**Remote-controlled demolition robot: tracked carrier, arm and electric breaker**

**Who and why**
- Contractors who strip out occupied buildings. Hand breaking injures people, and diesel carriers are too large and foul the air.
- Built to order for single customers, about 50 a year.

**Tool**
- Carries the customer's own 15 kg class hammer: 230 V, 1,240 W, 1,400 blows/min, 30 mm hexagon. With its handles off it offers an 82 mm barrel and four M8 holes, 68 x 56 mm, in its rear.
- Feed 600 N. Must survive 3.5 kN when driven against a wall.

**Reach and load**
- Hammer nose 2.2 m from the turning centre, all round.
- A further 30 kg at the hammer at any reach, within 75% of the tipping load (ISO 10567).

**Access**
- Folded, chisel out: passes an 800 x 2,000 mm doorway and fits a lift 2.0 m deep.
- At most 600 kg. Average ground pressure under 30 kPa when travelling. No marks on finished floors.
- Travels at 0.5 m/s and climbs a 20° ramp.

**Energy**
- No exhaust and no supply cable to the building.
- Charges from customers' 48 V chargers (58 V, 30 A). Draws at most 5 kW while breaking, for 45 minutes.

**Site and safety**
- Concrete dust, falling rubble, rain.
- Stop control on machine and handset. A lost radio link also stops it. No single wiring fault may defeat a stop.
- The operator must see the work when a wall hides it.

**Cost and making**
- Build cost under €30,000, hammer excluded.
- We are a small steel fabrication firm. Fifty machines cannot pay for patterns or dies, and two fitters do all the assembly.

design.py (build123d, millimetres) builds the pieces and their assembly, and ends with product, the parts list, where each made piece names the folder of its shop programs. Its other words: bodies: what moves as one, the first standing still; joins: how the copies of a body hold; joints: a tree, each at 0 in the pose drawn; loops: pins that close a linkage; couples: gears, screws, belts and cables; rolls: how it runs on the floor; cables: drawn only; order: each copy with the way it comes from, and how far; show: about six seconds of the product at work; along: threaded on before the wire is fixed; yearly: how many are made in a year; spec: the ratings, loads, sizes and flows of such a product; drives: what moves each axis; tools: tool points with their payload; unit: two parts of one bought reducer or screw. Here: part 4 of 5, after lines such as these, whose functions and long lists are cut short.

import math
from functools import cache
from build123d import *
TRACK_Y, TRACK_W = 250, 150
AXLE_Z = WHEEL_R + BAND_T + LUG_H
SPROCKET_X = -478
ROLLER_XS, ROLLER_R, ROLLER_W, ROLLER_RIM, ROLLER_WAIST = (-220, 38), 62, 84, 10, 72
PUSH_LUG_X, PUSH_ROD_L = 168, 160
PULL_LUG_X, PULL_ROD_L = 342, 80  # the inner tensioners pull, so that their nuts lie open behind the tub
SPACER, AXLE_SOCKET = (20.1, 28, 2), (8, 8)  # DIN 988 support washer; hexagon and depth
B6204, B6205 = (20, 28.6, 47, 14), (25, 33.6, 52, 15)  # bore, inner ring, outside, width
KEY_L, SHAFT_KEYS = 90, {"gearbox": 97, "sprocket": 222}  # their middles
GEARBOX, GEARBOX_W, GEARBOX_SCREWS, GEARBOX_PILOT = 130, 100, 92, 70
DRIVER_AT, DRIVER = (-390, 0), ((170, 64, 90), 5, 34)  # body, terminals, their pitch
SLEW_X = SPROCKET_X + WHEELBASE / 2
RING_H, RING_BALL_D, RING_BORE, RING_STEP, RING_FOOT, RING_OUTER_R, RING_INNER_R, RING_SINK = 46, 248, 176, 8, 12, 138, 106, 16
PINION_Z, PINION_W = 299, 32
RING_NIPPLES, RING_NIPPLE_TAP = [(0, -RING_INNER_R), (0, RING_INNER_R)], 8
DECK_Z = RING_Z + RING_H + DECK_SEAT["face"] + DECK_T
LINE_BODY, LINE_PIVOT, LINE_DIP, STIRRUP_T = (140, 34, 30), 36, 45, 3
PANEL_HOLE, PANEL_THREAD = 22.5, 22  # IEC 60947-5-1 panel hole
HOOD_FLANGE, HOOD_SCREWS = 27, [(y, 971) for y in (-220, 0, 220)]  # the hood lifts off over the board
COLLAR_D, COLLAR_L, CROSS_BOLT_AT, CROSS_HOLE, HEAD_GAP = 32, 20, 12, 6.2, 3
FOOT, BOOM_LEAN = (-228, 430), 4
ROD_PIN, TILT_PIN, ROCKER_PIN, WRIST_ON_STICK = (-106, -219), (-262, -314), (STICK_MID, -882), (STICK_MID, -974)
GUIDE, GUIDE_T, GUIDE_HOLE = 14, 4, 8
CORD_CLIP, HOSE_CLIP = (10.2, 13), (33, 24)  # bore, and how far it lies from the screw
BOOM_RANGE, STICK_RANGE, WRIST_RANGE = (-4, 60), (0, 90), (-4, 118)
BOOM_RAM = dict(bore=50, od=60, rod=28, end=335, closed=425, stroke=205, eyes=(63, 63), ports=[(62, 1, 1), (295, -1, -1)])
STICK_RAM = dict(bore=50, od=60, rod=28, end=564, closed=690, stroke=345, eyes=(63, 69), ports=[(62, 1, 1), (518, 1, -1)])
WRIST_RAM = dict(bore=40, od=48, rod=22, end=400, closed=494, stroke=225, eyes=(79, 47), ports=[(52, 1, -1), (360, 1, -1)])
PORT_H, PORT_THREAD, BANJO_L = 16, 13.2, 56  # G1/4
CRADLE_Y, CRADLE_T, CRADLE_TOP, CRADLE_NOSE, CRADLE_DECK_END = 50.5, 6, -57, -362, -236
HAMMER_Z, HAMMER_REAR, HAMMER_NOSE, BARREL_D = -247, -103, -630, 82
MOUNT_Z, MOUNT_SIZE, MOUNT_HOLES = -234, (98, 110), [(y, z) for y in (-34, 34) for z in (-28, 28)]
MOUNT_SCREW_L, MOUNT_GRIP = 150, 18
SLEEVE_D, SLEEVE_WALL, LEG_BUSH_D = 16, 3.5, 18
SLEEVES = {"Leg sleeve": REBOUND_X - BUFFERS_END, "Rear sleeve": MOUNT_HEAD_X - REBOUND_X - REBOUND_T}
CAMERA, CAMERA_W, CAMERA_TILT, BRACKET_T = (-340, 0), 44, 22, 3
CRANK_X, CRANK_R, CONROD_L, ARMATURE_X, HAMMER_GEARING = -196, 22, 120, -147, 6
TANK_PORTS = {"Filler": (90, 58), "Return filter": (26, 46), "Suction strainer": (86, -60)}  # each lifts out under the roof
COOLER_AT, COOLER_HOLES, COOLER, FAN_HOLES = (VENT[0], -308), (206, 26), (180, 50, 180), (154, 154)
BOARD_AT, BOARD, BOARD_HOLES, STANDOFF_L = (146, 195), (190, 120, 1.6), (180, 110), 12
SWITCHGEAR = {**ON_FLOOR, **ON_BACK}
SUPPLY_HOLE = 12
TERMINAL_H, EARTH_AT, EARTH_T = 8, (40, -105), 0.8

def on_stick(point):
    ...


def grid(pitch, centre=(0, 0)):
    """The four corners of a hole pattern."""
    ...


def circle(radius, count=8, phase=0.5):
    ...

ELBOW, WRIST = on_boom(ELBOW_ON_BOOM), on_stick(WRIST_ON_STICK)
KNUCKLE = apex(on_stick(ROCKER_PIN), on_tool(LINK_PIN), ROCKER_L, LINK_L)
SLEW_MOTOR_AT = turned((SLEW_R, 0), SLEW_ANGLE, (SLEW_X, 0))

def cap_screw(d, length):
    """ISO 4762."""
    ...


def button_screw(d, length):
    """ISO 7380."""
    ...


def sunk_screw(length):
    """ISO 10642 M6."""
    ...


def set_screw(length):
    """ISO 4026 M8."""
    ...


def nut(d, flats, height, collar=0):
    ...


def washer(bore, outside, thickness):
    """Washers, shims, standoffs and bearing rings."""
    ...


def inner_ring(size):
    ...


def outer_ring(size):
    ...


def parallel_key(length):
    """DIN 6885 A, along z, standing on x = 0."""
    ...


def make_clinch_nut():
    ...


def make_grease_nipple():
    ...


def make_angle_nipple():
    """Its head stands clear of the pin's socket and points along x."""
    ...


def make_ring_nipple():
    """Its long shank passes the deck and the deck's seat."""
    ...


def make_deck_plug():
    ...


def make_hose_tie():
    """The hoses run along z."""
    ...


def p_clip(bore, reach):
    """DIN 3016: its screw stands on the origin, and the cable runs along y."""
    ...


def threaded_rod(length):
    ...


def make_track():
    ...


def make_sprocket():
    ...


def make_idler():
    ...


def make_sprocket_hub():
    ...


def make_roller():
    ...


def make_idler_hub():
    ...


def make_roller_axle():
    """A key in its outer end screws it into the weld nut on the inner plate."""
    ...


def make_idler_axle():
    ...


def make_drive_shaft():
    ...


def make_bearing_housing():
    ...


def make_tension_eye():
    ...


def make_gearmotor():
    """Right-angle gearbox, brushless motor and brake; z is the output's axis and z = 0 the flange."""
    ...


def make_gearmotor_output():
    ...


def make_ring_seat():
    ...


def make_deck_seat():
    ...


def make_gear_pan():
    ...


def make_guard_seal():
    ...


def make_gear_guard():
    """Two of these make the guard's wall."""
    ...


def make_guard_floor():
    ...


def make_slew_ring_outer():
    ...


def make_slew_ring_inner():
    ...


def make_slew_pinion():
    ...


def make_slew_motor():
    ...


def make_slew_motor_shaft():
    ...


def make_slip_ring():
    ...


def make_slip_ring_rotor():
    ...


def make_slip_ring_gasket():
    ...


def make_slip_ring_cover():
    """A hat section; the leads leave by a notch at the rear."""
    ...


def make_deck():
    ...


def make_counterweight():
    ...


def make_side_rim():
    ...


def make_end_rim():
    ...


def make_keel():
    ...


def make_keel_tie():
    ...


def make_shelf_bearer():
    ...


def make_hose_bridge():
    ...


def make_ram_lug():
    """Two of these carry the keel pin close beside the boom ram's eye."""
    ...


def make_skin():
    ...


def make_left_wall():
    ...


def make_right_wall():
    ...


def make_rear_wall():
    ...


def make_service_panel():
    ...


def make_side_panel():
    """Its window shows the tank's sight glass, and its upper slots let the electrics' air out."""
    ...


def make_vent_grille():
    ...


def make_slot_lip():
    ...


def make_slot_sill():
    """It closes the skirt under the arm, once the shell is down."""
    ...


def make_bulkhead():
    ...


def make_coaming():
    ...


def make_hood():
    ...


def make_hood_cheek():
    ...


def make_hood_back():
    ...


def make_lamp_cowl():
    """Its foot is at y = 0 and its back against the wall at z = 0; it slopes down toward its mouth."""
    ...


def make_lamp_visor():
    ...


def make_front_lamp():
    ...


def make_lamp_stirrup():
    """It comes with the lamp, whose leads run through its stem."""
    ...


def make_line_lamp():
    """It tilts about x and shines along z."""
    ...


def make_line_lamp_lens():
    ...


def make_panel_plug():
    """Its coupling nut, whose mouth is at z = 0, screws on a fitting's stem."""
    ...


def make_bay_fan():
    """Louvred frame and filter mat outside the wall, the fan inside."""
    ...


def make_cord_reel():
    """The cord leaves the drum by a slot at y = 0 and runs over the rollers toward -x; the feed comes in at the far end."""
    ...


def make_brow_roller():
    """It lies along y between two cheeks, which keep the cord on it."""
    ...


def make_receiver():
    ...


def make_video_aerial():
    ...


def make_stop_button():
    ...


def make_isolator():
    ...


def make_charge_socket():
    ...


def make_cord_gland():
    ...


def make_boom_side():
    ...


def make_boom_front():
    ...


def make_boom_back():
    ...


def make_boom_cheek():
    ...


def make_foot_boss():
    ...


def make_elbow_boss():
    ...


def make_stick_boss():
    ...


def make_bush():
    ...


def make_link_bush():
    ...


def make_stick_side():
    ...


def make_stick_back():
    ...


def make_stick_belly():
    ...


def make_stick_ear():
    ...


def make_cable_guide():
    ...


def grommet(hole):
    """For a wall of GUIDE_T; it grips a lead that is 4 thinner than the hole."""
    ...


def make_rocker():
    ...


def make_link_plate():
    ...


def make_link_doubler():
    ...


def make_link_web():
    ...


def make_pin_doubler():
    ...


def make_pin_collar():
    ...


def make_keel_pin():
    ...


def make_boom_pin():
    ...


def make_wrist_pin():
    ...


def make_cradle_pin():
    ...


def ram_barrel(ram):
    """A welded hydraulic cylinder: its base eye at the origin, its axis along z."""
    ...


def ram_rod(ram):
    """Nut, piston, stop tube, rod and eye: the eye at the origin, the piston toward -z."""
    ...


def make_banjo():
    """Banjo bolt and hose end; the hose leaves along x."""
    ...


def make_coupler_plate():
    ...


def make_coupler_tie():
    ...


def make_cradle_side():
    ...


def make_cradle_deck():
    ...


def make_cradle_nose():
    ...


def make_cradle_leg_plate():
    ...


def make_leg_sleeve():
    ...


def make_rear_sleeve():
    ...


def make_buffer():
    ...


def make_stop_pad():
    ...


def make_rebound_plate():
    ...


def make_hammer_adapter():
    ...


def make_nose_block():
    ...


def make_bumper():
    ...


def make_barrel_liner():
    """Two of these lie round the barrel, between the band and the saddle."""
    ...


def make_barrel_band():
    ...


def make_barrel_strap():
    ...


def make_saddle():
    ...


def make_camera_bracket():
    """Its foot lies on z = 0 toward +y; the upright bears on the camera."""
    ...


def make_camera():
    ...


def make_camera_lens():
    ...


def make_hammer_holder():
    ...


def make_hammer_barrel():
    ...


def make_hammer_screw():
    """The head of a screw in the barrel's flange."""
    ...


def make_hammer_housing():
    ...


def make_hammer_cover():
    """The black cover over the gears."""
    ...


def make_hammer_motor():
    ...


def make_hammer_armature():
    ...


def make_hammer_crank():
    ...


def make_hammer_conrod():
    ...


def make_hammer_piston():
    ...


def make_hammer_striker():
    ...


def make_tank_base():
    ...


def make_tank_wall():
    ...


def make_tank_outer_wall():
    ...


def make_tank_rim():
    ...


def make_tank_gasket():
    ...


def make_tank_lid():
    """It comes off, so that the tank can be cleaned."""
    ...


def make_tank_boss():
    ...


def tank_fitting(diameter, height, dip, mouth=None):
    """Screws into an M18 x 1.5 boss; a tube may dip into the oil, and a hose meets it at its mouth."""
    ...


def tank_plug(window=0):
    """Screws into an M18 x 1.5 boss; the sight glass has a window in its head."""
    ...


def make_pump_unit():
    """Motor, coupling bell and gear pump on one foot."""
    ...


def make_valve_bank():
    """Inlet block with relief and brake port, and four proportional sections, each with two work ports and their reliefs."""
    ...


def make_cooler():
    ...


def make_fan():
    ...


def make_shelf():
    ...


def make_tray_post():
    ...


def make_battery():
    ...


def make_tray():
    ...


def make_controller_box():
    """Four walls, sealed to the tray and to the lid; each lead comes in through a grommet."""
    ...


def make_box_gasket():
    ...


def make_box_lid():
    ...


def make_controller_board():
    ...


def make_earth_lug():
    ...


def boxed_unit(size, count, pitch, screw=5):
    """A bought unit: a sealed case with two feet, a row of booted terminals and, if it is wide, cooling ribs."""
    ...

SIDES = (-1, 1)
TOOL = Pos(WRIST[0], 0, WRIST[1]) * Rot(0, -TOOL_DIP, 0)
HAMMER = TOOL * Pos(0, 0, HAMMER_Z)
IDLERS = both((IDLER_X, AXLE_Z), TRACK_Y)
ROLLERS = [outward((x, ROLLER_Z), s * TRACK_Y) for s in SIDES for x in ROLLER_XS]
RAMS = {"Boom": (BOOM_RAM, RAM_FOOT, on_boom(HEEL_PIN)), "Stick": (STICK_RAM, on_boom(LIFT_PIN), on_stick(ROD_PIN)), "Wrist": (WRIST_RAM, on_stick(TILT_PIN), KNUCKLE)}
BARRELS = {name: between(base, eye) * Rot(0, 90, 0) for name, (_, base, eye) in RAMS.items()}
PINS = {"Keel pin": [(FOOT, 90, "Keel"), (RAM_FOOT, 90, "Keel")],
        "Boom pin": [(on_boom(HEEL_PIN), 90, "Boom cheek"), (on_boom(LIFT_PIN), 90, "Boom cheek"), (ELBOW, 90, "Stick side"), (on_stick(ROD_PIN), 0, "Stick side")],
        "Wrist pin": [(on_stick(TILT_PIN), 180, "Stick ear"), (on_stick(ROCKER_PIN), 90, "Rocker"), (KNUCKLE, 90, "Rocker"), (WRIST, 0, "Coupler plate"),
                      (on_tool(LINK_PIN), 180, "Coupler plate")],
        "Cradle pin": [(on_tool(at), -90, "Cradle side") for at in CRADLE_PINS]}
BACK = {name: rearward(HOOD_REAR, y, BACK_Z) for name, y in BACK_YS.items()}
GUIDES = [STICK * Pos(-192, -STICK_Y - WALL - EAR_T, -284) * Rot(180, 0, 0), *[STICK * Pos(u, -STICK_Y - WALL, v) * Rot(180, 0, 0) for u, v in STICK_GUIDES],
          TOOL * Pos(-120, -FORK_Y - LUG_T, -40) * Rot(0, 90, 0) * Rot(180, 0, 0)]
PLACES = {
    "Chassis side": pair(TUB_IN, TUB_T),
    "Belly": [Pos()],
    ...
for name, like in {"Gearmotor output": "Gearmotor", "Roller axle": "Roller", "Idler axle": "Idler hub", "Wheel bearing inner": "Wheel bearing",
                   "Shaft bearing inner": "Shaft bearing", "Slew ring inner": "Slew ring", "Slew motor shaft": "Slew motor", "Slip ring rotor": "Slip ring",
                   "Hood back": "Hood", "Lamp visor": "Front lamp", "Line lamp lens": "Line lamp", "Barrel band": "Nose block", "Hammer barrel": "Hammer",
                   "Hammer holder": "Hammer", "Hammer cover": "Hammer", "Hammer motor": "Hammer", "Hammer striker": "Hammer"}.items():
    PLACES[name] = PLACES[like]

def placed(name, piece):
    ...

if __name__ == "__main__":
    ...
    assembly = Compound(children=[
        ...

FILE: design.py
        *placed("Hatch screw", button_screw(5, 12)),  # Hatch screw
        *placed("Gearmotor", make_gearmotor()),  # Gearmotor
        *placed("Gearmotor screw", cap_screw(10, 20)),  # Gearmotor screw
        *placed("Track driver", boxed_unit(*DRIVER, 4)),  # Track driver
        *placed("Driver screw", cap_screw(4, 8)),  # Driver screw
        *placed("Drive shaft", make_drive_shaft()),  # Drive shaft
        *placed("Gearbox key", parallel_key(KEY_L)),  # Gearbox key
        *placed("Sprocket key", parallel_key(KEY_L)),  # Sprocket key
        *placed("Sprocket hub", make_sprocket_hub()),  # Sprocket hub
        *placed("Hub screw", set_screw(12)),  # Hub screw
        *placed("Sprocket", make_sprocket()),  # Sprocket
        *placed("Shim", washer(25.1, 35, 2)),  # Shim
        *placed("Shaft bearing", outer_ring(B6205)),  # Shaft bearing
        *placed("Bearing housing", make_bearing_housing()),  # Bearing housing
        *placed("Housing screw", cap_screw(8, 20)),  # Housing screw
        *placed("Roller", make_roller()),  # Roller
        *placed("Idler hub", make_idler_hub()),  # Idler hub
        *placed("Idler", make_idler()),  # Idler
        *placed("Wheel bearing", outer_ring(B6204)),  # Wheel bearing

        *placed("Axle spacer", washer(*SPACER)),  # Axle spacer
        *placed("Axle washer", washer(17, 30, 3)),  # Axle washer
        *placed("Roller nut", nut(16, 24, 14.8)),  # Roller nut
        *placed("Weld nut", nut(16, 24, 13)),  # Weld nut
        *placed("Tension eye", make_tension_eye()),  # Tension eye
        *placed("Tension rod", threaded_rod(PUSH_ROD_L)),  # Tension rod
        *placed("Pull rod", threaded_rod(PULL_ROD_L)),  # Pull rod
        *placed("Idler nut", nut(16, 24, 14.8)),  # Idler nut
        *placed("Tension nut", nut(12, 18, 10.8)),  # Tension nut
        *placed("Track", make_track()),  # Track
        *placed("Ring seat", make_ring_seat()),  # Ring seat
        *placed("Gear pan", make_gear_pan()),  # Gear pan
        *placed("Guard seal", make_guard_seal()),  # Guard seal
        *placed("Ring nipple", make_ring_nipple()),  # Ring nipple
        *placed("Deck plug", make_deck_plug()),  # Deck plug
        *placed("Slew ring", make_slew_ring_outer()),  # Slew ring
        *placed("Ring screw", cap_screw(12, 35)),  # Ring screw
        *placed("Deck screw", cap_screw(12, 35)),  # Deck screw
        *placed("Slew motor", make_slew_motor()),  # Slew motor
        *placed("Slew motor screw", cap_screw(10, 25)),  # Slew motor screw
        *placed("Slew pinion", make_slew_pinion()),  # Slew pinion
        *placed("Pinion key", parallel_key(28)),  # Pinion key
        *placed("Pinion washer", washer(8.4, 32, 3)),  # Pinion washer
        *placed("Pinion screw", button_screw(8, 16)),  # Pinion screw
        *placed("Slip ring", make_slip_ring()),  # Slip ring
        *placed("Slip ring screw", cap_screw(5, 12)),  # Slip ring screw
        *placed("Slip ring gasket", make_slip_ring_gasket()),  # Slip ring gasket
        *placed("Slip ring cover", make_slip_ring_cover()),  # Slip ring cover
        *placed("Cover screw", button_screw(8, 20)),  # Cover screw
        *placed("Deck", make_deck()),  # Deck
        *placed("Deck seat", make_deck_seat()),  # Deck seat
        *placed("Gear guard", make_gear_guard()),  # Gear guard
        *placed("Guard floor", make_guard_floor()),  # Guard floor
        *placed("Counterweight", make_counterweight()),  # Counterweight
        *placed("Counterweight screw", cap_screw(12, 30)),  # Counterweight screw
        *placed("Side rim", make_side_rim()),  # Side rim
        *placed("End rim", make_end_rim()),  # End rim
        *placed("Keel", make_keel()),  # Keel
        *placed("Keel tie", make_keel_tie()),  # Keel tie
        *placed("Shelf bearer", make_shelf_bearer()),  # Shelf bearer
        *placed("Ram lug", make_ram_lug()),  # Ram lug
        *placed("Hose bridge", make_hose_bridge()),  # Hose bridge
        *placed("Earth washer", washer(6.4, 11, EARTH_T)),  # Earth washer
        *placed("Earth lug", make_earth_lug()),  # Earth lug
        *placed("Earth screw", cap_screw(6, 10)),  # Earth screw
        *placed("Skin", make_skin()),  # Skin
        *placed("Left wall", make_left_wall()),  # Left wall
        *placed("Right wall", make_right_wall()),  # Right wall
        *placed("Rear wall", make_rear_wall()),  # Rear wall
        *placed("Service panel", make_service_panel()),  # Service panel
        *placed("Side panel", make_side_panel()),  # Side panel
        *placed("Clinch nut", make_clinch_nut()),  # Clinch nut
        *placed("Vent grille", make_vent_grille()),  # Vent grille
        *placed("Slot lip", make_slot_lip()),  # Slot lip
        *placed("Slot sill", make_slot_sill()),  # Slot sill
        *placed("Bulkhead", make_bulkhead()),  # Bulkhead
        *placed("Coaming", make_coaming()),  # Coaming
        *placed("Hood", make_hood()),  # Hood
        *placed("Hood cheek", make_hood_cheek()),  # Hood cheek
        *placed("Lamp cowl", make_lamp_cowl()),  # Lamp cowl
        *placed("Front lamp", make_front_lamp()),  # Front lamp
        *placed("Line lamp", make_line_lamp()),  # Line lamp
        *placed("Lamp stirrup", make_lamp_stirrup()),  # Lamp stirrup
        *placed("Lamp screw", cap_screw(5, 10)),  # Lamp screw
        *placed("Panel plug", make_panel_plug()),  # Panel plug
        *placed("Aerial plug", make_panel_plug()),  # Aerial plug
        *placed("Bay fan", make_bay_fan()),  # Bay fan
        *placed("Cord reel", make_cord_reel()),  # Cord reel
        *placed("Unit screw", button_screw(5, 10)),  # Unit screw
        *placed("Brow roller", make_brow_roller()),  # Brow roller
        *placed("Brow nut", make_clinch_nut()),  # Brow nut
        *placed("Brow screw", button_screw(5, 10)),  # Brow screw
        *placed("Receiver", make_receiver()),  # Receiver
        *placed("Video aerial", make_video_aerial()),  # Video aerial
        *placed("Stop button", make_stop_button()),  # Stop button
        *placed("Isolator", make_isolator()),  # Isolator
        *placed("Charge socket", make_charge_socket()),  # Charge socket
        *placed("Cord gland", make_cord_gland()),  # Cord gland
        *placed("Panel nut", nut(PANEL_THREAD, 27, 5)),  # Panel nut
        *placed("Skirt screw", button_screw(5, 8)),  # Skirt screw
        *placed("Service screw", button_screw(5, 8)),  # Service screw
        *placed("Boom side", make_boom_side()),  # Boom side
        *placed("Boom front", make_boom_front()),  # Boom front
        *placed("Boom back", make_boom_back()),  # Boom back
        *placed("Boom cheek", make_boom_cheek()),  # Boom cheek
        *placed("Foot boss", make_foot_boss()),  # Foot boss
        *placed("Elbow boss", make_elbow_boss()),  # Elbow boss
        *placed("Stick boss", make_stick_boss()),  # Stick boss
        *placed("Bush", make_bush()),  # Bush
        *placed("Link bush", make_link_bush()),  # Link bush
        *placed("Stick side", make_stick_side()),  # Stick side
        *placed("Stick back", make_stick_back()),  # Stick back
        *placed("Stick belly", make_stick_belly()),  # Stick belly
        *placed("Stick ear", make_stick_ear()),  # Stick ear
        *placed("Cable guide", make_cable_guide()),  # Cable guide
        *placed("Grommet", grommet(GUIDE_HOLE)),  # Grommet
        *placed("Supply grommet", grommet(SUPPLY_HOLE)),  # Supply grommet
        *placed("Cord clip", p_clip(*CORD_CLIP)),  # Cord clip
        *placed("Hose clip", p_clip(*HOSE_CLIP)),  # Hose clip
        *placed("Hose tie", make_hose_tie()),  # Hose tie
        *placed("Clip screw", button_screw(5, 6)),  # Clip screw
        *placed("Rocker", make_rocker()),  # Rocker
        *placed("Rocker screw", cap_screw(6, 8)),  # Rocker screw
        *placed("Link plate", make_link_plate()),  # Link plate
        *placed("Link doubler", make_link_doubler()),  # Link doubler
        *placed("Link web", make_link_web()),  # Link web
        *placed("Keel pin", make_keel_pin()),  # Keel pin
        *placed("Boom pin", make_boom_pin()),  # Boom pin
        *placed("Wrist pin", make_wrist_pin()),  # Wrist pin
        *placed("Cradle pin", make_cradle_pin()),  # Cradle pin
        *placed("Pin doubler", make_pin_doubler()),  # Pin doubler
        *placed("Pin shims", washer(*SPACER[:2], HEAD_GAP)),  # Pin shims
        *placed("Pin collar", make_pin_collar()),  # Pin collar
        *placed("Cross bolt", cap_screw(6, 45)),  # Cross bolt
        *placed("Cross bolt nut", nut(6, 10, 5.2, 1.8)),  # Cross bolt nut
        *placed("Angle nipple", make_angle_nipple()),  # Angle nipple
        *placed("Grease nipple", make_grease_nipple()),  # Grease nipple
        *placed("Boom ram barrel", ram_barrel(BOOM_RAM)),  # Boom ram barrel
        *placed("Stick ram barrel", ram_barrel(STICK_RAM)),  # Stick ram barrel
        *placed("Wrist ram barrel", ram_barrel(WRIST_RAM)),  # Wrist ram barrel
        *placed("Boom ram rod", ram_rod(BOOM_RAM)),  # Boom ram rod
        *placed("Stick ram rod", ram_rod(STICK_RAM)),  # Stick ram rod
        *placed("Wrist ram rod", ram_rod(WRIST_RAM)),  # Wrist ram rod
        *placed("Banjo", make_banjo()),  # Banjo
        *placed("Coupler plate", make_coupler_plate()),  # Coupler plate
        *placed("Coupler tie", make_coupler_tie()),  # Coupler tie
        *placed("Cradle side", make_cradle_side()),  # Cradle side
        *placed("Cradle deck", make_cradle_deck()),  # Cradle deck
        *placed("Cradle nose", make_cradle_nose()),  # Cradle nose
        *placed("Cradle leg plate", make_cradle_leg_plate()),  # Cradle leg plate
        *placed("Leg sleeve", make_leg_sleeve()),  # Leg sleeve
        *placed("Leg bush", washer(SLEEVE_D + 0.1, LEG_BUSH_D + 0.04, CRADLE_T)),  # Leg bush
        *placed("Rebound plate", make_rebound_plate()),  # Rebound plate
        *placed("Rear sleeve", make_rear_sleeve()),  # Rear sleeve
        *placed("Mount screw", cap_screw(8, MOUNT_SCREW_L)),  # Mount screw
        *placed("Buffer", make_buffer()),  # Buffer
        *placed("Stop pad", make_stop_pad()),  # Stop pad
        *placed("Hammer adapter", make_hammer_adapter()),  # Hammer adapter
        *placed("Nose block", make_nose_block()),  # Nose block
        *placed("Block screw", cap_screw(6, 20)),  # Block screw
        *placed("Bumper", make_bumper()),  # Bumper
        *placed("Saddle", make_saddle()),  # Saddle
        *placed("Barrel liner", make_barrel_liner()),  # Barrel liner
        *placed("Barrel strap", make_barrel_strap()),  # Barrel strap
        *placed("Strap screw", button_screw(8, 20)),  # Strap screw
        *placed("Camera bracket", make_camera_bracket()),  # Camera bracket
        *placed("Camera", make_camera()),  # Camera
        *placed("Camera lens", make_camera_lens()),  # Camera lens
        *placed("Camera screw", cap_screw(5, 10)),  # Camera screw
        *placed("Hammer", make_hammer_housing()),  # Hammer
        *placed("Hammer screw", make_hammer_screw()),  # Hammer screw
        *placed("Hammer armature", make_hammer_armature()),  # Hammer armature
        *placed("Hammer crank", make_hammer_crank()),  # Hammer crank
        *placed("Hammer conrod", make_hammer_conrod()),  # Hammer conrod
        *placed("Hammer piston", make_hammer_piston()),  # Hammer piston
        *placed("Tank base", make_tank_base()),  # Tank base
        *placed("Tank wall", make_tank_wall()),  # Tank wall
        *placed("Tank outer wall", make_tank_outer_wall()),  # Tank outer wall
        *placed("Tank rim", make_tank_rim()),  # Tank rim
        *placed("Tank gasket", make_tank_gasket()),  # Tank gasket
        *placed("Tank lid", make_tank_lid()),  # Tank lid
        *placed("Lid screw", cap_screw(6, 12)),  # Lid screw
        *placed("Tank boss", make_tank_boss()),  # Tank boss
        *placed("Filler", tank_fitting(46, 48, 0)),  # Filler
        *placed("Return filter", tank_fitting(66, 100, 130, Plane((33, 0, 70), z_dir=(1, 0, 0)))),  # Return filter
        *placed("Suction strainer", tank_fitting(26, 34, 212, Plane((0, 13, 21), z_dir=(0, 1, 0)))),  # Suction strainer
        *placed("Drain plug", tank_plug()),  # Drain plug
        *placed("Sight glass", tank_plug(16)),  # Sight glass
        *placed("Pump unit", make_pump_unit()),  # Pump unit
        *placed("Valve bank", make_valve_bank()),  # Valve bank
        *placed("Cooler", make_cooler()),  # Cooler
        *placed("Fan", make_fan()),  # Fan
        *placed("Fan screw", cap_screw(4, 12)),  # Fan screw
        *placed("Pump screw", cap_screw(8, 16)),  # Pump screw
        *placed("Valve screw", cap_screw(8, 20)),  # Valve screw
        *placed("Foot screw", cap_screw(8, 12)),  # Foot screw
        *placed("Shelf", make_shelf()),  # Shelf
        *placed("Shelf screw", sunk_screw(16)),  # Shelf screw
        *placed("Tray post", make_tray_post()),  # Tray post
        *placed("Battery", make_battery()),  # Battery
        *placed("Battery screw", cap_screw(8, 20)),  # Battery screw
        *placed("Battery nut", nut(8, 13, 6.8, 2.4)),  # Battery nut
        *placed("Tray nut", make_clinch_nut()),  # Tray nut
        *placed("Tray", make_tray()),  # Tray
        *placed("Tray screw", cap_screw(8, 16)),  # Tray screw
        *placed("Standoff", washer(3, 4.2, STANDOFF_L)),  # Standoff
        *placed("Controller board", make_controller_board()),  # Controller board
        *placed("Board screw", cap_screw(3, 8)),  # Board screw
        *placed("Controller box", make_controller_box()),  # Controller box
        *placed("Box gasket", make_box_gasket()),  # Box gasket
        *placed("Box lid", make_box_lid()),  # Box lid
        *placed("Box screw", cap_screw(5, 55)),  # Box screw
        *placed("Inverter", boxed_unit(*SWITCHGEAR["Inverter"][2])),  # Inverter
        *placed("Pump controller", boxed_unit(*SWITCHGEAR["Pump controller"][2])),  # Pump controller
        *placed("Contactor", boxed_unit(*SWITCHGEAR["Contactor"][2])),  # Contactor
        *placed("Precharge unit", boxed_unit(*SWITCHGEAR["Precharge unit"][2])),  # Precharge unit
        *placed("Main fuse", boxed_unit(*SWITCHGEAR["Main fuse"][2])),  # Main fuse
        *placed("Converter", boxed_unit(*SWITCHGEAR["Converter"][2])),  # Converter
        *placed("Hammer relay", boxed_unit(*SWITCHGEAR["Hammer relay"][2])),  # Hammer relay
        *placed("Video transmitter", boxed_unit(*SWITCHGEAR["Video transmitter"][2])),  # Video transmitter
        *placed("Track fuse", boxed_unit(*SWITCHGEAR["Track fuse"][2])),  # Track fuse
        *placed("Charge fuse", boxed_unit(*SWITCHGEAR["Charge fuse"][2])),  # Charge fuse
        *placed("Converter fuse", boxed_unit(*SWITCHGEAR["Converter fuse"][2])),  # Converter fuse
        *placed("Safety relay", boxed_unit(*SWITCHGEAR["Safety relay"][2])),  # Safety relay
        *placed("Switchgear screw", cap_screw(5, 10)),  # Switchgear screw
        *placed("Gearmotor output", make_gearmotor_output()),  # Gearmotor output
        *placed("Roller axle", make_roller_axle()),  # Roller axle
        *placed("Idler axle", make_idler_axle()),  # Idler axle
        *placed("Wheel bearing inner", inner_ring(B6204)),  # Wheel bearing inner
        *placed("Shaft bearing inner", inner_ring(B6205)),  # Shaft bearing inner
        *placed("Slew ring inner", make_slew_ring_inner()),  # Slew ring inner
        *placed("Slew motor shaft", make_slew_motor_shaft()),  # Slew motor shaft
        *placed("Slip ring rotor", make_slip_ring_rotor()),  # Slip ring rotor
        *placed("Hood back", make_hood_back()),  # Hood back
        *placed("Lamp visor", make_lamp_visor()),  # Lamp visor
        *placed("Line lamp lens", make_line_lamp_lens()),  # Line lamp lens
        *placed("Barrel band", make_barrel_band()),  # Barrel band
        *placed("Hammer barrel", make_hammer_barrel()),  # Hammer barrel
        *placed("Hammer holder", make_hammer_holder()),  # Hammer holder
        *placed("Hammer cover", make_hammer_cover()),  # Hammer cover
        *placed("Hammer motor", make_hammer_motor()),  # Hammer motor
        *placed("Hammer striker", make_hammer_striker()),  # Hammer striker
    ])


# ---- The product
# The 42CrMo4 is bought quenched and tempered, and the ball bearings are the sealed kind with added clearance (2RS C3)
SILVER, NAVY, BLACK, ZINC = "#aeb1b6 paint", "#151b3c paint", "black paint", "zinc steel"
S355, S235, DC01, C45, CRMO = "structural steel S355", "mild steel S235", "steel DC01", "steel C45", "alloy steel 42CrMo4"
UP, DOWN, AHEAD, BEHIND, LEFT, RIGHT = [0, 0, 1], [0, 0, -1], [-1, 0, 0], [1, 0, 0], [0, -1, 0], [0, 1, 0]
OUT = (LEFT, RIGHT)


def made(material, finish, *names):
    return {name: {"folder": name.lower().replace(" ", "_"), "material": material, "finish": finish} for name in names}


def standard(size, *names):
    return {name: {"bought": size} for name in names}


def bought(what, finish, grams, threads=(), material="steel"):
    return {"bought": what, "finish": finish, "grams": grams, "material": material, **({"threads": list(threads)} if threads else {})}


def thread(d, pitch, start, way, length, male=False):
    return {"male": male, "d": d, "pitch": pitch, "from": list(start), "to": [s + w * length for s, w in zip(start, way)]}


def stem(length=16):
    return [thread(PANEL_THREAD, 1.5, (0, 0, 0), DOWN, length, male=True)]


def ram_pieces(name, barrel_grams, rod_grams):
    ram = RAMS[name][0]
    what = f"hydraulic cylinder {ram['bore']}/{ram['rod']} x {ram['stroke']}, rated 21 MPa, cross-tube eyes, seals and wiper"
    ports = [thread(PORT_THREAD, 1.337, (way * (ram["od"] / 2 + PORT_H), 0, along), (-way, 0, 0), 13) for along, way, _ in ram["ports"]]
    return {f"{name} ram barrel": bought(what, SILVER, barrel_grams, ports), f"{name} ram rod": bought(what, "chrome", rod_grams)}


GEARMOTOR = "brushless motor 48 V 1200 W 3000 rpm with 60:1 right-angle gearbox, hollow output, Hall sensors, spring-applied brake, IP67"
SLEW_RING = "sealed four-point ball slewing ring 248, outside gear m4 z86, centring bores H8, two M8 x 1 grease ports in the inner ring"
ORBITAL = "orbital hydraulic motor 50 cc, SAE A flange, 25 keyed shaft, cross-port reliefs, spring-applied brake with a release port"
SLIP = "sealed slip ring 2 x 100 A + 6 x 2 A, IP67, with potted leads"
BREAKER = "electric demolition hammer with motor 230 V 1240 W and gearbox, 30 hex, 1400 blows/min, handles removed"
LINE_LAMP, CAMERA_UNIT = "blue LED line lamp 12 V 18 W, IP67, with its tilting stirrup", "video camera 12 V 2 W"
TANK_THREAD, NIPPLE_THREAD = [thread(18, 1.5, (0, 0, 0), DOWN, 12, male=True)], [thread(8, 1, (0, 0, 0), DOWN, 6, male=True)]
PLUG_THREAD = [thread(PANEL_THREAD, 1.5, (0, 0, 0), DOWN, 7)]

PIECES = {
    **made(S355, SILVER, "Chassis side", "Chassis top", "Deck", "Keel", "Keel tie", "Shelf bearer", "Side rim", "End rim", "Hatch ledge", "Hatch sill",
        "Cross tube", "Boom side", "Boom front", "Boom back", "Boom cheek", "Foot boss", "Elbow boss", "Stick boss", "Stick side", "Stick belly",
        "Stick ear", "Cable guide", "Rocker", "Link plate", "Link web", "Coupler plate", "Coupler tie", "Cradle side", "Cradle deck", "Cradle nose",
        "Cradle leg plate", "Shelf", "Ram lug", "Ring seat", "Deck seat", "Hose bridge", "Link doubler", "Pin doubler", "Pin collar", "Tray post"),
    **made(S235, SILVER, "Belly", "Hatch", "Stick back"),
    **made(S355, NAVY, "Inner track plate", "Outer track plate", "Inner cap", "Outer cap", "Frame bridge", "Tension lug", "Bearing housing"),
    **made(S355, BLACK, "Sprocket", "Sprocket hub", "Idler", "Idler hub", "Saddle", "Barrel strap"),
    **made(S235, BLACK, "Barrel band", "Tank base", "Tank rim", "Tank lid", "Tank boss", "Gear pan", "Gear guard", "Guard floor", "Counterweight"),
    **made(DC01, BLACK, "Tank wall", "Tank outer wall"),
    **made(C45, "dark grey paint", "Roller"),
    **made(C45, ZINC, "Roller axle", "Idler axle"),
    **made(S235, ZINC, "Camera bracket"),
    **made(S235, "#c9a94a paint", "Frame cleat"),
    **made(S355, ZINC, "Tension eye", "Leg sleeve", "Rear sleeve", "Rebound plate"),
    **made(CRMO, "blackened steel", "Drive shaft", "Slew pinion"),
    **made(CRMO, ZINC, "Keel pin", "Boom pin", "Wrist pin", "Cradle pin"),
    **made("phosphor bronze", "bronze", "Bush", "Link bush"),
    **made(DC01, SILVER, "Skin", "Left wall", "Right wall", "Rear wall", "Service panel", "Side panel", "Slot lip", "Hood", "Hood cheek", "Hood back",
        "Lamp cowl", "Lamp visor", "Slot sill", "Bulkhead", "Coaming", "Slip ring cover"),
    **made(DC01, "#6f737c paint", "Vent grille"),
    **made("aluminium 6061-T6", "#8f8560 paint", "Nose block", "Hammer adapter"),
    **made("aluminium 5052-H32", "aluminium", "Tray", "Box lid"),
    **made("rubber NR", "#c9a227 plastic", "Bumper", "Stop pad"),
    **made("foam", "#c9a227 plastic", "Buffer"),
    **made("foam", "black rubber", "Box gasket", "Hatch gasket"),
    **made("felt", "grey felt", "Guard seal"),
    **made("rubber NBR", "black rubber", "Tank gasket", "Slip ring gasket"),
    **made("PA12", "black plastic", "Barrel liner", "Controller box"),
    **made("FR4", "green", "Controller board"),
    **standard("ISO7380 M5x12", "Hatch screw"),
    **standard("ISO7380 M5x10", "Unit screw", "Brow screw"),
    **standard("ISO7380 M5x8", "Skirt screw", "Service screw", "Cleat screw"),
    **standard("ISO7380 M6x12", "Bridge screw"),
    **standard("ISO4762 M10x20", "Gearmotor screw"),
    **standard("ISO4762 M4x8", "Driver screw"),
    **standard("ISO4762 M5x10", "Switchgear screw", "Camera screw", "Lamp screw"),
    **standard("ISO4762 M8x20", "Housing screw", "Valve screw", "Battery screw"),
    **standard("ISO4762 M12x35", "Ring screw", "Deck screw"),
    **standard("ISO4762 M12x30", "Counterweight screw"),
    **standard("ISO4762 M6x45", "Cross bolt"),
    **standard("ISO7040 M6", "Cross bolt nut"),
    **standard("ISO4762 M6x8", "Rocker screw"),
    **standard("ISO4762 M6x12", "Lid screw"),
    **standard("ISO4762 M5x55", "Box screw"),
    **standard("ISO7380 M5x6", "Clip screw"),
    **standard("ISO10642 M6x16", "Shelf screw"),
    **standard("ISO4026 M8x12", "Hub screw"),
    **standard("ISO4762 M10x25", "Slew motor screw"),
    **standard("ISO7380 M8x16", "Pinion screw"),
    **standard("ISO4762 M5x12", "Slip ring screw"),
    **standard("ISO4762 M8x150", "Mount screw"),
    **standard("ISO4762 M6x20", "Block screw"),
    **standard("ISO7380 M8x20", "Strap screw", "Cover screw"),
    **standard("ISO4762 M4x12", "Fan screw"),
    **standard("ISO4762 M8x16", "Pump screw", "Tray screw"),
    **standard("ISO4762 M8x12", "Foot screw"),
    **standard("ISO7040 M8", "Battery nut"),
    **standard("ISO4762 M6x10", "Earth screw"),
    **standard("ROD M12x160", "Tension rod"),
    **standard("ROD M12x80", "Pull rod"),
    **standard("ISO4762 M3x8", "Board screw"),
    **standard("STANDOFF M3x12", "Standoff"),
    **standard("CLINCH M5", "Clinch nut", "Tray nut", "Brow nut"),
    **standard("ISO7089 M16", "Axle washer"),
    **standard("ISO4032 M16", "Roller nut", "Idler nut"),
    **standard("ISO4032 M12", "Tension nut"),
    **standard("BEARING 6204", "Wheel bearing", "Wheel bearing inner"),
    **standard("BEARING 6205", "Shaft bearing", "Shaft bearing inner"),
    "Track": bought("non-marking rubber track 150 x 72 x 31, without carbon black, steel cords and core bars", "#b4b3ad rubber", 13000, material="rubber"),
    "Gearmotor": bought(GEARMOTOR, "dark grey paint", 11000, [thread(10, 1.5, (x, y, 0), DOWN, 20) for x, y in grid((GEARBOX_SCREWS, GEARBOX_SCREWS))]),
    "Gearmotor output": bought(GEARMOTOR, "steel", 1700),
    "Track driver": bought("potted dual brushless driver 48 V 2 x 30 A, twice that for 10 s, IP67, cooled through its base, with heat cut-back and brake outputs, RS-485",
                           "aluminium", 1200, material="aluminium"),
    "Gearbox key": bought("DIN 6885 A parallel key 8 x 7 x 90", "steel", 39),
    "Sprocket key": bought("DIN 6885 A parallel key 8 x 7 x 90", "steel", 39),
    "Weld nut": bought("DIN 929 weld nut M16", NAVY, 29, [thread(16, 2, (0, 0, 0), UP, 13)]),
    "Pinion key": bought("DIN 6885 A parallel key 8 x 7 x 28", "steel", 12),
    "Shim": bought("DIN 988 support washer 25 x 35 x 2", "steel", 7),
    "Axle spacer": bought("DIN 988 support washer 20 x 28 x 2", "steel", 5),
    "Pin shims": bought("pack of DIN 988 shim washers 20 x 28, made up to 3", "steel", 7),
    "Grommet": bought("push-in rubber grommet for an 8 hole, bore 4.2", "grey rubber", 1, material="rubber"),
    "Supply grommet": bought("push-in rubber grommet for a 12 hole, bore 8.2", "grey rubber", 1, material="rubber"),
    "Cord clip": bought("DIN 3016 lined cable clip 10", "black rubber", 7),
    "Hose clip": bought("DIN 3016 lined hose clip 33", ZINC, 18),
    "Pinion washer": bought("shaft end washer 8.4 x 32 x 3", ZINC, 18),
    "Leg bush": bought("polymer plain bush 16 x 18 x 6", "grey plastic", 0.5, material="acetal (POM)"),
    "Earth washer": bought("DIN 6798 A serrated lock washer M6", ZINC, 0.4),
    "Earth lug": bought("DIN 46234 ring terminal, earth lug M6", "nickel", 1.5, material="copper"),
    "Grease nipple": bought("DIN 3405 flush grease nipple M8 x 1", "blackened steel", 3, NIPPLE_THREAD),
    "Angle nipple": bought("DIN 71412 C grease nipple M8 x 1, 90 degrees, long", ZINC, 16, NIPPLE_THREAD),
    "Ring nipple": bought("DIN 71412 A grease nipple M8 x 1, long shank", ZINC, 15, NIPPLE_THREAD),
    "Deck plug": bought("push-in rubber blanking plug for a 24 hole", "black rubber", 5, material="rubber"),
    "Hose tie": bought("cable tie 4.8 x 200", "black plastic", 1, material="PA6"),
    "Panel plug": bought("keyed multipole plug, IP67, with an M22 x 1.5 coupling nut", "black plastic", 30, PLUG_THREAD, "PA6"),
    "Aerial plug": bought("coaxial plug, IP67, with an M22 x 1.5 coupling nut", "black plastic", 30, PLUG_THREAD, "PA6"),
    "Panel nut": bought("panel nut M22 x 1.5", "nickel", 10, [thread(PANEL_THREAD, 1.5, (0, 0, 0), UP, 5)], "brass"),
    "Slew ring": bought(SLEW_RING, "blackened steel", 10000),
    "Slew ring inner": bought(SLEW_RING, "blackened steel", 7000, [thread(12, 1.75, (x, y, RING_H), DOWN, 28) for x, y in circle(RING_INNER_R)]
                              + [thread(8, 1, (x, y, RING_H), DOWN, RING_NIPPLE_TAP) for x, y in RING_NIPPLES]),
    "Slew motor": bought(ORBITAL, BLACK, 5000),
    "Slew motor shaft": bought(ORBITAL, "steel", 600, [thread(8, 1.25, (0, 0, PINION_Z + 0.5 - DECK_Z), UP, 20)]),
    "Slip ring": bought(SLIP, "aluminium", 600, material="aluminium"),
    "Slip ring rotor": bought(SLIP, "black plastic", 300, material="PA6"),
    **ram_pieces("Boom", 3300, 2400), **ram_pieces("Stick", 4900, 3900), **ram_pieces("Wrist", 2500, 1900),
    "Banjo": bought("banjo bolt G1/4 with hose end and bonded seals", "brass", 110, [thread(PORT_THREAD, 1.337, (0, 0, 0), DOWN, 11, male=True)]),
    "Hammer": bought(BREAKER, "#2f5578 paint", 3600, [thread(8, 1.25, (HAMMER_REAR, y, MOUNT_Z - HAMMER_Z + z), AHEAD, 20) for y, z in MOUNT_HOLES], "aluminium"),
    "Hammer barrel": bought(BREAKER, "#a9abad paint", 2600, material="aluminium"),
    "Hammer screw": bought(BREAKER, "blackened steel", 15),
    "Hammer holder": bought(BREAKER, "blackened steel", 1800),
    "Hammer cover": bought(BREAKER, "#1d2126 plastic", 300, material="PA6-GF30"),
    "Hammer motor": bought(BREAKER, "#1d2126 plastic", 2300, material="PA6-GF30"),
    "Hammer armature": bought(BREAKER, "copper", 1000),
    "Hammer crank": bought(BREAKER, "steel", 1100),
    "Hammer conrod": bought(BREAKER, "steel", 200),
    "Hammer piston": bought(BREAKER, "aluminium", 150, material="aluminium"),
    "Hammer striker": bought(BREAKER, "steel", 1100),
    "Camera": bought(CAMERA_UNIT, "aluminium", 110, [thread(5, 0.8, (0, s * CAMERA_W / 2, 0), (0, -s, 0), 9) for s in SIDES], "aluminium"),
    "Camera lens": bought(CAMERA_UNIT, "black plastic", 50, material="ABS"),
    "Front lamp": bought("blue LED marker lamp 12 V 3 W", "#1a14f0 plastic", 70, stem(9), "PC"),
    "Line lamp": bought(LINE_LAMP, "#0a0ab4 paint", 300, [thread(5, 0.8, (s * LINE_BODY[0] / 2, 0, 0), (-s, 0, 0), 10) for s in SIDES], "aluminium"),
    "Lamp stirrup": bought(LINE_LAMP, BLACK, 150, stem()),
    "Bay fan": bought("filter fan 12 V 6 W, 80 mm, IP55, 50 m3/h through its mat and rain louvres", "grey plastic", 220, material="PA6"),
    "Cord reel": bought("spring cord reel with a three-way slip ring 230 V 10 A, IP65, 1 m of travel at 20 to 40 N, with end stop and guide rollers", "grey plastic", 1300, material="PA6-GF30"),
    "Brow roller": bought("nylon guide roller 12 x 76 in its bracket, for a 10 mm cord", "grey plastic", 40, material="PA6"),
    "Line lamp lens": bought(LINE_LAMP, "#7fd8ff plastic", 30, material="PC"),
    "Receiver": bought("radio receiver 433 MHz 12 V 1 W with two separate monitored stop relays and a start relay", "#ece03a plastic", 160, stem(), "ABS"),
    "Video aerial": bought("5.8 GHz puck aerial for a 22 mm panel hole", "black plastic", 40, stem(), "ABS"),
    "Stop button": bought("emergency stop mushroom button 22 mm, 2 NC, 10 A", "red plastic", 70, stem(20), "PA6"),
    "Isolator": bought("battery isolator switch 48 V 200 A", "red plastic", 220, stem(20), "PA6"),
    "Charge socket": bought("charging socket 58 V 30 A, IP67, with touch-proof contacts and a spring cap", "black plastic", 60, stem(20), "PA6"),
    "Cord gland": bought("cable gland M22 x 1.5", "black plastic", 20, stem(), "PA6"),
    "Filler": bought("filler breather M18 x 1.5", "black plastic", 60, TANK_THREAD, "PA6"),
    "Return filter": bought("tank-top return filter 15 L/min, 25 micron", "aluminium", 550, TANK_THREAD, "aluminium"),
    "Suction strainer": bought("suction pipe with elbow and strainer M18 x 1.5", ZINC, 260, TANK_THREAD),
    "Drain plug": bought("DIN 910 magnetic drain plug M18 x 1.5 with seal", ZINC, 50, TANK_THREAD),
    "Sight glass": bought("oil sight glass M18 x 1.5 with seal", "aluminium", 15, TANK_THREAD, "aluminium"),
    "Pump unit": bought("hydraulic pump unit: brushless motor 48 V 3000 W, coupling, gear pump 8 L/min, rated 21 MPa", BLACK, 14000),
    "Valve bank": bought("four-section proportional valve 12 V 20 W, rated 25 MPa: relief 18 MPa, compensated spools (slew 1.7 L/min, rams 8), pilot checks, "
                         "port reliefs 20 MPa, brake release port and pressure sensor", "dark grey paint", 8500),
    "Cooler": bought("oil cooler core 180 x 180", BLACK, 1900, [thread(4, 0.7, (x, COOLER[1] / 2, COOLER[2] / 2 + z), LEFT, 12) for x, z in grid(FAN_HOLES)], "aluminium"),
    "Fan": bought("fan 12 V 24 W, 170 mm", "black plastic", 450, material="PA6"),
    "Battery": bought("LiFePO4 battery 48 V 100 Ah with BMS protection and thermistor", "#26303c paint", 45000),
    "Inverter": bought("sealed sine inverter 48 V to 230 V 3000 W, IP65, with overload cut-out and 30 mA residual current breaker", "#2a5fa8 paint", 5200, material="aluminium"),
    "Pump controller": bought("brushless motor controller 48 V 100 A, IP65", "aluminium", 700, material="aluminium"),
    "Contactor": bought("sealed main contactor 48 V 200 A, coil 12 V, with mirror contact", "black plastic", 400, material="PA6"),
    "Safety relay": bought("two-channel safety relay 12 V, IP65: cross-short detection, monitored start and feedback, two force-guided 16 A contacts in series",
                           "#ece03a plastic", 250, material="PA6"),
    "Precharge unit": bought("potted precharge unit 48 V, 10 ohm 50 W: closes the contactor once the load is at 90%", "aluminium", 110, material="aluminium"),
    "Main fuse": bought("ANL fuse 160 A in covered holder", "black plastic", 190, material="PA6"),
    "Track fuse": bought("ANL fuse 100 A in covered holder", "black plastic", 190, material="PA6"),
    "Charge fuse": bought("58 V MIDI fuse 40 A in covered holder", "black plastic", 50, material="PA6"),
    "Converter fuse": bought("58 V blade fuse 15 A in sealed holder", "black plastic", 30, material="PA6"),
    "Converter": bought("potted DC converter 48 V to 12 V 20 A, fused", "aluminium", 300, material="aluminium"),
    "Hammer relay": bought("solid-state relay 230 V 25 A in a sealed case", "black plastic", 110, material="PA6"),
    "Video transmitter": bought("video transmitter 5.8 GHz 12 V 3 W", "aluminium", 50, material="aluminium"),
}


def every(*names):
    return [f"{name}-{i + 1}" for name in names for i in range(len(PLACES[name]))]


def some(name, *numbers):
    return [f"{name}-{n}" for n in numbers]


def place_of(copy):
    name, _, number = copy.rpartition("-")
    return PLACES[name][int(number) - 1]


def spot(frame, *point):
    """A point of a frame, in the product."""
    return [round(v, 3) for v in (frame * Pos(*point)).position]


def aim(frame, *way):
    return [round(v, 6) for v in (frame * Pos(*way)).position - frame.position]


PIN_LIST = every(*PINS)
NIPPLES = dict(zip(PIN_LIST, every("Angle nipple", "Grease nipple")))


def beside(name, *pins):
    """The collars, bolts or nuts that belong to these pins."""
    return some(name, *[PIN_LIST.index(pin) + 1 for pin in pins])


def pinned(*pins):
    """Pins with their collars, cross bolts and nipples."""
    return [*pins, *[copy for name in ("Pin collar", "Cross bolt", "Cross bolt nut") for copy in beside(name, *pins)], *[NIPPLES[pin] for pin in pins if pin in NIPPLES]]


def joined(how, *pairs):
    """Joins each copy of the first list to each of the second."""
    return [[a, b, how] for first, second in pairs for a in first for b in second]


def paired(how, first, second):
    return [[a, b, how] for a, b in zip(first, second)]


def put(copies, way=None, travel=200):
    return [{"put": copies, **({"from": way, "travel": travel} if way else {})}]


def each(copies, way, travel=200):
    return [step for copy in copies for step in put([copy], way, travel)]


def axial(copies, travel, sign=1):
    """Each copy comes in along its own z."""
    ways = {}
    for copy in copies:
        ways.setdefault(tuple(round(v, 4) + 0 for v in aim(place_of(copy), 0, 0, sign)), []).append(copy)
    return [step for way, same in ways.items() for step in put(same, list(way), travel)]


def sideways(copies, travel=200):
    return [step for copy in copies for step in put([copy], OUT[place_of(copy).position.Y > 0], travel)]


def group(name, *steps):
    return [{"group": name, "steps": [step for part in steps for step in part]}]


def pin_in(*pins):
    return (put(list(pins), LEFT, 200) + axial(beside("Cross bolt", *pins), 50) + axial(beside("Cross bolt nut", *pins), 16)
            + axial([NIPPLES[pin] for pin in pins if pin in NIPPLES], 30))


def collars(*pins):
    return put(beside("Pin collar", *pins), RIGHT, 30)


NAMES = ("left", "right")
WHEELS = [f"{side} {end} roller" for side in NAMES for end in ("front", "rear")] + [f"{side} idler" for side in NAMES]
WHEEL_PARTS = [[c] for c in every("Roller")] + [[f"Idler hub-{n}", f"Idler-{n}"] for n in (1, 2)]
WHEEL_AXLES = every("Roller axle", "Idler axle")
SHELL = ["Skin", "Left wall", "Right wall", "Rear wall", "Service panel", "Side panel", "Clinch nut", "Vent grille", "Slot lip", "Hood", "Hood cheek", "Hood back", "Lamp cowl",
         "Slot sill", "Bulkhead", "Coaming", "Lamp visor", "Front lamp", "Line lamp", "Line lamp lens", "Lamp stirrup", "Lamp screw", "Receiver", "Video aerial", *BACK,
         "Panel nut", "Panel plug", "Aerial plug", "Bay fan", "Cord reel", "Unit screw", "Skirt screw", "Service screw",
         "Brow roller", "Brow nut", "Brow screw"]
HAMMER_CASE = every("Hammer", "Hammer barrel", "Hammer holder", "Hammer cover", "Hammer motor", "Hammer striker", "Hammer screw")
TANK_PIECES = ["Tank base", "Tank wall", "Tank outer wall", "Tank rim", "Tank gasket", "Tank lid", "Lid screw", "Tank boss", *TANK_PORTS, "Drain plug", "Sight glass"]
BOX_GROMMETS = every("Grommet")[len(GUIDES):] + every("Supply grommet")
CLINCH_SHEETS = 4 * ["Hood back-1"] + 4 * ["Skin-1"] + 6 * ["Rear wall-1"] + 6 * ["Right wall-1"] + len(HOOD_SCREWS) * ["Hood-1"]
HAMMER_WORKS = ["Hammer armature", "Hammer crank", "Hammer conrod", "Hammer piston"]

BODIES = {
    "chassis": every("Chassis side", "Belly", "Chassis top"),
    **{f"{side} sprocket": [f"{name}-{i + 1}" for name in ("Sprocket", "Sprocket hub", "Hub screw", "Drive shaft", "Gearmotor output", "Gearbox key", "Sprocket key", "Shim", "Shaft bearing inner")]
       for i, side in enumerate(NAMES)},
    **{name: WHEEL_PARTS[i] + some("Wheel bearing", 2 * i + 1, 2 * i + 2) for i, name in enumerate(WHEELS)},

    "turret": every("Deck", "Deck seat", "Gear guard", "Guard floor", "Counterweight", "Counterweight screw", "Side rim", "End rim", "Keel", "Keel tie", "Shelf bearer", "Ram lug",
                    "Hose bridge", "Slew ring inner", "Deck screw", "Slew motor", "Slew motor screw", "Slip ring", "Slip ring screw", "Slip ring gasket", "Slip ring cover",
                    "Cover screw", "Ring nipple", "Deck plug", *TANK_PIECES, "Pump unit", "Valve bank",
                    "Cooler", "Fan", "Fan screw", "Pump screw", "Valve screw", "Foot screw", "Earth screw", "Earth washer", "Earth lug", "Battery nut", "Tray nut",
                    "Shelf", "Shelf screw", "Tray post", "Battery", "Battery screw", "Tray", "Tray screw", "Standoff", "Controller board", "Board screw",
                    "Controller box", "Box gasket", "Box lid", "Box screw", *SWITCHGEAR, "Switchgear screw", *SHELL)
    + BOX_GROMMETS + ["Hose clip-1", "Clip screw-4"] + pinned("Keel pin-1", "Keel pin-2"),
    "pinion": every("Slew pinion", "Slew motor shaft", "Pinion key", "Pinion washer", "Pinion screw"),
    "boom": every("Boom side", "Boom front", "Boom back", "Boom cheek", "Foot boss", "Elbow boss") + some("Bush", 1, 2, 3, 4) + some("Pin doubler", 1, 2)
    + some("Hose clip", 2, 3) + some("Clip screw", 5, 6) + pinned("Boom pin-1", "Boom pin-2"),
    "stick": every("Stick side", "Stick back", "Stick belly", "Stick ear", "Cord clip", "Hose tie") + some("Stick boss", 1, 2) + some("Bush", 5, 6, 7, 8) + some("Pin doubler", 3, 4)
    + some("Cable guide", 1, 2, 3) + some("Grommet", 1, 2, 3) + some("Clip screw", 1, 2, 3) + pinned("Boom pin-3", "Boom pin-4", "Wrist pin-1"),
    "rockers": every("Rocker", "Rocker screw", "Pin shims") + pinned("Wrist pin-2", "Wrist pin-3"),
    "link": every("Link plate", "Link doubler", "Link web", "Link bush") + ["Stick boss-3"] + some("Bush", 9, 10),
    "tool": every("Coupler plate", "Coupler tie", "Cradle side", "Cradle deck", "Cradle nose", "Cradle leg plate", "Leg bush", *SLEEVES, "Rebound plate", "Mount screw", "Buffer", "Stop pad",
                  "Hammer adapter", "Nose block", "Block screw", "Bumper", "Barrel liner", "Barrel band", "Barrel strap", "Saddle", "Strap screw", "Camera bracket", "Camera",
                  "Camera lens", "Camera screw")
    + HAMMER_CASE + ["Cable guide-4", "Grommet-4"] + pinned("Wrist pin-4", "Wrist pin-5", "Cradle pin-1", "Cradle pin-2"),
    **{f"{name.lower()} barrel": [f"{name} ram barrel-1", *some("Banjo", 2 * i + 1, 2 * i + 2)] for i, name in enumerate(RAMS)},
    **{f"{name.lower()} rod": [f"{name} ram rod-1"] for name in RAMS},
    **{name.split()[1]: [f"{name}-1"] for name in HAMMER_WORKS},
}

# MIG welds; the seams of the shell and the arm are dressed flush. Screws in tapped holes and plain nuts are set with thread-locker.
JOINS = [
    *joined("weld", (every("Chassis side"), every("Belly", "Chassis top", "Cross tube")), (every("Inner track plate"), every("Cross tube")),
            (["Ring seat-1"], every("Chassis top", "Gear pan")), (["Deck-1"], every("Side rim", "End rim", "Keel", "Keel tie", "Ram lug", "Deck seat", "Gear guard")),
            (every("Gear guard"), ["Guard floor-1"]), (["Gear guard-1"], ["Gear guard-2"]), (every("Keel"), every("Shelf bearer", "Keel tie", "Hose bridge")),
            (["Skin-1"], every("Left wall", "Right wall", "Rear wall", "Slot lip", "Hood cheek", "Hood back", "Lamp visor", "Bulkhead", "Coaming") + some("Lamp cowl", 1, 2)),
            (["Service panel-1"], ["Lamp cowl-3"]), (["Hatch sill-1"], every("Hatch ledge", "Chassis top")),
            (every("Rear wall", "Bulkhead"), every("Left wall", "Right wall")), (["Left wall-1"], ["Vent grille-1"]), (["Hood back-1"], every("Hood cheek")),
            (every("Boom side"), every("Boom front", "Boom back", "Elbow boss")), (every("Boom cheek"), ["Foot boss-1"]),
            (every("Stick side"), every("Stick back", "Stick belly") + some("Stick boss", 1, 2)), (["Stick side-1"], some("Cable guide", 2, 3) + some("Pin doubler", 3, 4)),
            (["Boom cheek-1"], some("Pin doubler", 1, 2)), (["Stick ear-1"], ["Cable guide-1"]), (["Coupler plate-1"], ["Cable guide-4"]),
            (every("Link plate"), ["Link web-1", "Stick boss-3"]), (every("Coupler plate"), ["Coupler tie-1"]),
            (every("Cradle side"), every("Cradle deck", "Cradle nose", "Cradle leg plate")), (["Shelf-1"], every("Tray post")),
            (every("Tank wall", "Tank outer wall"), every("Tank base", "Tank rim")), (["Tank wall-1"], ["Tank outer wall-1"])),
    *paired("weld", every("Tank boss"), 3 * ["Tank lid-1"] + ["Tank base-1", "Tank outer wall-1"]),
    *paired("weld", every("Pin collar"), [f"{plate}-2" for pins in PINS.values() for _, _, plate in pins]),
    *paired("weld", every("Weld nut"), [plate for plate in every("Inner track plate") for _ in ROLLER_XS]),
    *[join for a, b in (("Chassis side", "Hatch ledge"), ("Inner track plate", "Inner cap"), ("Outer track plate", "Outer cap"), ("Outer cap", "Frame bridge"),
                        ("Sprocket", "Sprocket hub"), ("Idler", "Idler hub"), ("Boom side", "Boom cheek"), ("Stick side", "Stick ear"), ("Hood cheek", "Lamp cowl"),
                        ("Link plate", "Link doubler")) for join in paired("weld", every(a), every(b))],
    *paired("weld", every("Tension lug"), ["Outer track plate-1", "Inner track plate-1", "Outer track plate-2", "Inner track plate-2"]),
    *paired("press", every("Bush"), [boss for boss in every("Foot boss", "Elbow boss", "Stick boss") for _ in SIDES]),
    *paired("press", every("Link bush", "Grommet"), every("Link plate", "Cable guide")),
    *joined("press", (BOX_GROMMETS, ["Controller box-1"]), (every("Leg bush"), ["Cradle leg plate-1"])),
    *paired("press", every("Wheel bearing"), [parts[0] for parts in WHEEL_PARTS for _ in SIDES]),
    *paired("press", every("Shaft bearing", "Shaft bearing inner"), every("Bearing housing", "Drive shaft")),
    *paired("press", every("Clinch nut"), CLINCH_SHEETS),
    *joined("press", (every("Standoff", "Tray nut"), ["Tray-1"]), (every("Deck plug"), ["Deck-1"]), (every("Brow nut"), ["Hood-1"])),
    *paired("glue", every("Bumper", "Guard seal", "Stop pad"), every("Nose block", "Gear pan", "Cradle leg plate")),
]


def hinge(name, on, moves, at, axis=LEFT, **more):
    return {"name": name, "type": "hinge", "on": on, "moves": moves, "at": [at[0], 0, at[1]] if len(at) == 2 else list(at), "axis": axis, **more}


def ram_joints(name, on):
    ram, base, eye = RAMS[name]
    out, low = math.dist(base, eye) - ram["closed"], name.lower()
    return [hinge(f"{low} ram swing", on, f"{low} barrel", base),
            {"name": f"{low} ram", "type": "slide", "on": f"{low} barrel", "moves": f"{low} rod", "at": [eye[0], 0, eye[1]], "axis": aim(BARRELS[name], 0, 0, 1)}]


def loop(first, second, at):
    return {"between": [first, second], "at": [at[0], 0, at[1]], "axis": RIGHT}


TOOL_UP, TOOL_BACK = aim(TOOL, 0, 0, 1), aim(TOOL, 1, 0, 0)
TOOL_DOWN, TOOL_AHEAD = aim(TOOL, 0, 0, -1), aim(TOOL, -1, 0, 0)
JOINTS = [
    *[hinge(f"{side} track", "chassis", f"{side} sprocket", (SPROCKET_X, s * TRACK_Y, AXLE_Z)) for s, side in zip(SIDES, NAMES)],
    *[hinge(name, "chassis", name, spot(at, 0, 0, 0)) for name, at in zip(WHEELS, ROLLERS + IDLERS)],
    hinge("slew", "chassis", "turret", (SLEW_X, 0, DECK_Z), UP, after={"stick": 35}),
    hinge("slew pinion", "turret", "pinion", (*SLEW_MOTOR_AT, DECK_Z), UP),
    hinge("boom", "turret", "boom", FOOT, range=list(BOOM_RANGE), after={"stick": 90}),
    hinge("stick", "boom", "stick", ELBOW, RIGHT, range=list(STICK_RANGE)),
    hinge("wrist", "stick", "tool", WRIST, range=list(WRIST_RANGE), after={"stick": 60}),
    hinge("rocker", "stick", "rockers", on_stick(ROCKER_PIN)),
    hinge("link", "rockers", "link", KNUCKLE),
    *ram_joints("Boom", "turret"), *ram_joints("Stick", "boom"), *ram_joints("Wrist", "stick"),
    hinge("hammer", "tool", "crank", spot(HAMMER, CRANK_X, 0, 0), TOOL_UP),
    hinge("armature", "tool", "armature", spot(HAMMER, ARMATURE_X, 0, 0), TOOL_UP),
    hinge("conrod", "crank", "conrod", spot(HAMMER, CRANK_X + CRANK_R, 0, 0), TOOL_UP),
    {"name": "piston", "type": "slide", "on": "tool", "moves": "piston", "at": spot(PLACES["Hammer piston"][0], 0, 0, 0), "axis": TOOL_AHEAD},
]


def wheel_group(i):
    a, b = 2 * i + 1, 2 * i + 2
    way = lambda n: aim(place_of(f"Wheel bearing-{n}"), 0, 0, 1)
    bearing = lambda n: put([f"Wheel bearing-{n}", f"Wheel bearing inner-{n}"], way(n), 80)
    return group(WHEELS[i], put(WHEEL_PARTS[i][:1]), each(WHEEL_PARTS[i][1:], way(a), 80), bearing(a), put([WHEEL_AXLES[i]], way(b), 180), bearing(b),
                 axial(some("Axle spacer", a, b), 60))


def tensioner(k):
    """Washer, eye, rod and two nuts go on a plate before the idler's axle passes through them; odd ones push, even ones pull."""
    rod, tail = (f"Tension rod-{k // 2 + 1}", AHEAD) if k % 2 else (f"Pull rod-{k // 2}", BEHIND)
    run = 130 if k % 2 else 45
    return (group(f"tensioner {k}", put([f"Tension eye-{k}"]), put([rod], tail, 20), put([f"Tension nut-{2 * k}"], tail, run))
            + [{"put": [f"@tensioner {k}"], "path": [[-run * tail[0], 0, 0], [0, 0, 150]]}]
            + put([f"Tension nut-{2 * k - 1}"], tail, 72 if k % 2 else 35) + put([f"Axle washer-{4 + k}"], UP, 120))


def track_side(i):
    n, out, inward, side = i + 1, OUT[i], OUT[1 - i], NAMES[i]
    one = lambda *names: [f"{name}-{n}" for name in names]
    return [
        *group(f"{side} sprocket", put(one("Sprocket hub")), put(one("Sprocket"), out, 60)),
        *group(f"{side} housing", put(one("Bearing housing")), put(one("Shaft bearing", "Shaft bearing inner"), inward, 40)),
        *group(f"{side} shaft", put(one("Drive shaft")), put(one("Gearbox key", "Sprocket key"), BEHIND, 20), put([f"@{side} sprocket"], out, 140), axial(one("Hub screw"), 20),
               put(one("Shim"), out, 60), put([f"@{side} housing"], out, 40)),
        *put([f"@{side} shaft"], out, 300), *tensioner(2 * n),
        *[step for w in (2 * i, 2 * i + 1, 4 + i) for step in wheel_group(w) + put([f"@{WHEELS[w]}"], out, 160)], *put([f"Idler nut-{2 * n}"], inward, 20),
        *group(f"{side} outer plate", put(one("Outer track plate")), each(one("Outer cap", "Frame bridge"), UP, 30), put([f"Tension lug-{2 * n - 1}"], out, 30),
               put(one("Frame cleat"), out, 20), put(some("Cleat screw", 2 * n - 1, 2 * n), out, 20), tensioner(2 * n - 1)),
        *put([f"@{side} outer plate"], out, 100),
        *put(some("Axle washer", 2 * n - 1, 2 * n), out, 40), *put(some("Roller nut", 2 * n - 1, 2 * n) + [f"Idler nut-{2 * n - 1}"], out, 40),
        *put(some("Bridge screw", *range(6 * i + 1, 6 * i + 7)), UP, 20), *put(some("Housing screw", *range(5 * i + 1, 5 * i + 6)), out, 40),
        {"put": one("Track"), "in_place": "wound"},  # it is levered on from the side, with the idler run back 40 in its slots and the pull rod's nut off
    ]


def ram_group(name):
    i = list(RAMS).index(name)
    return group(f"{name.lower()} ram", put([f"{name} ram barrel-1", f"{name} ram rod-1"]), axial(some("Banjo", 2 * i + 1, 2 * i + 2), 30))
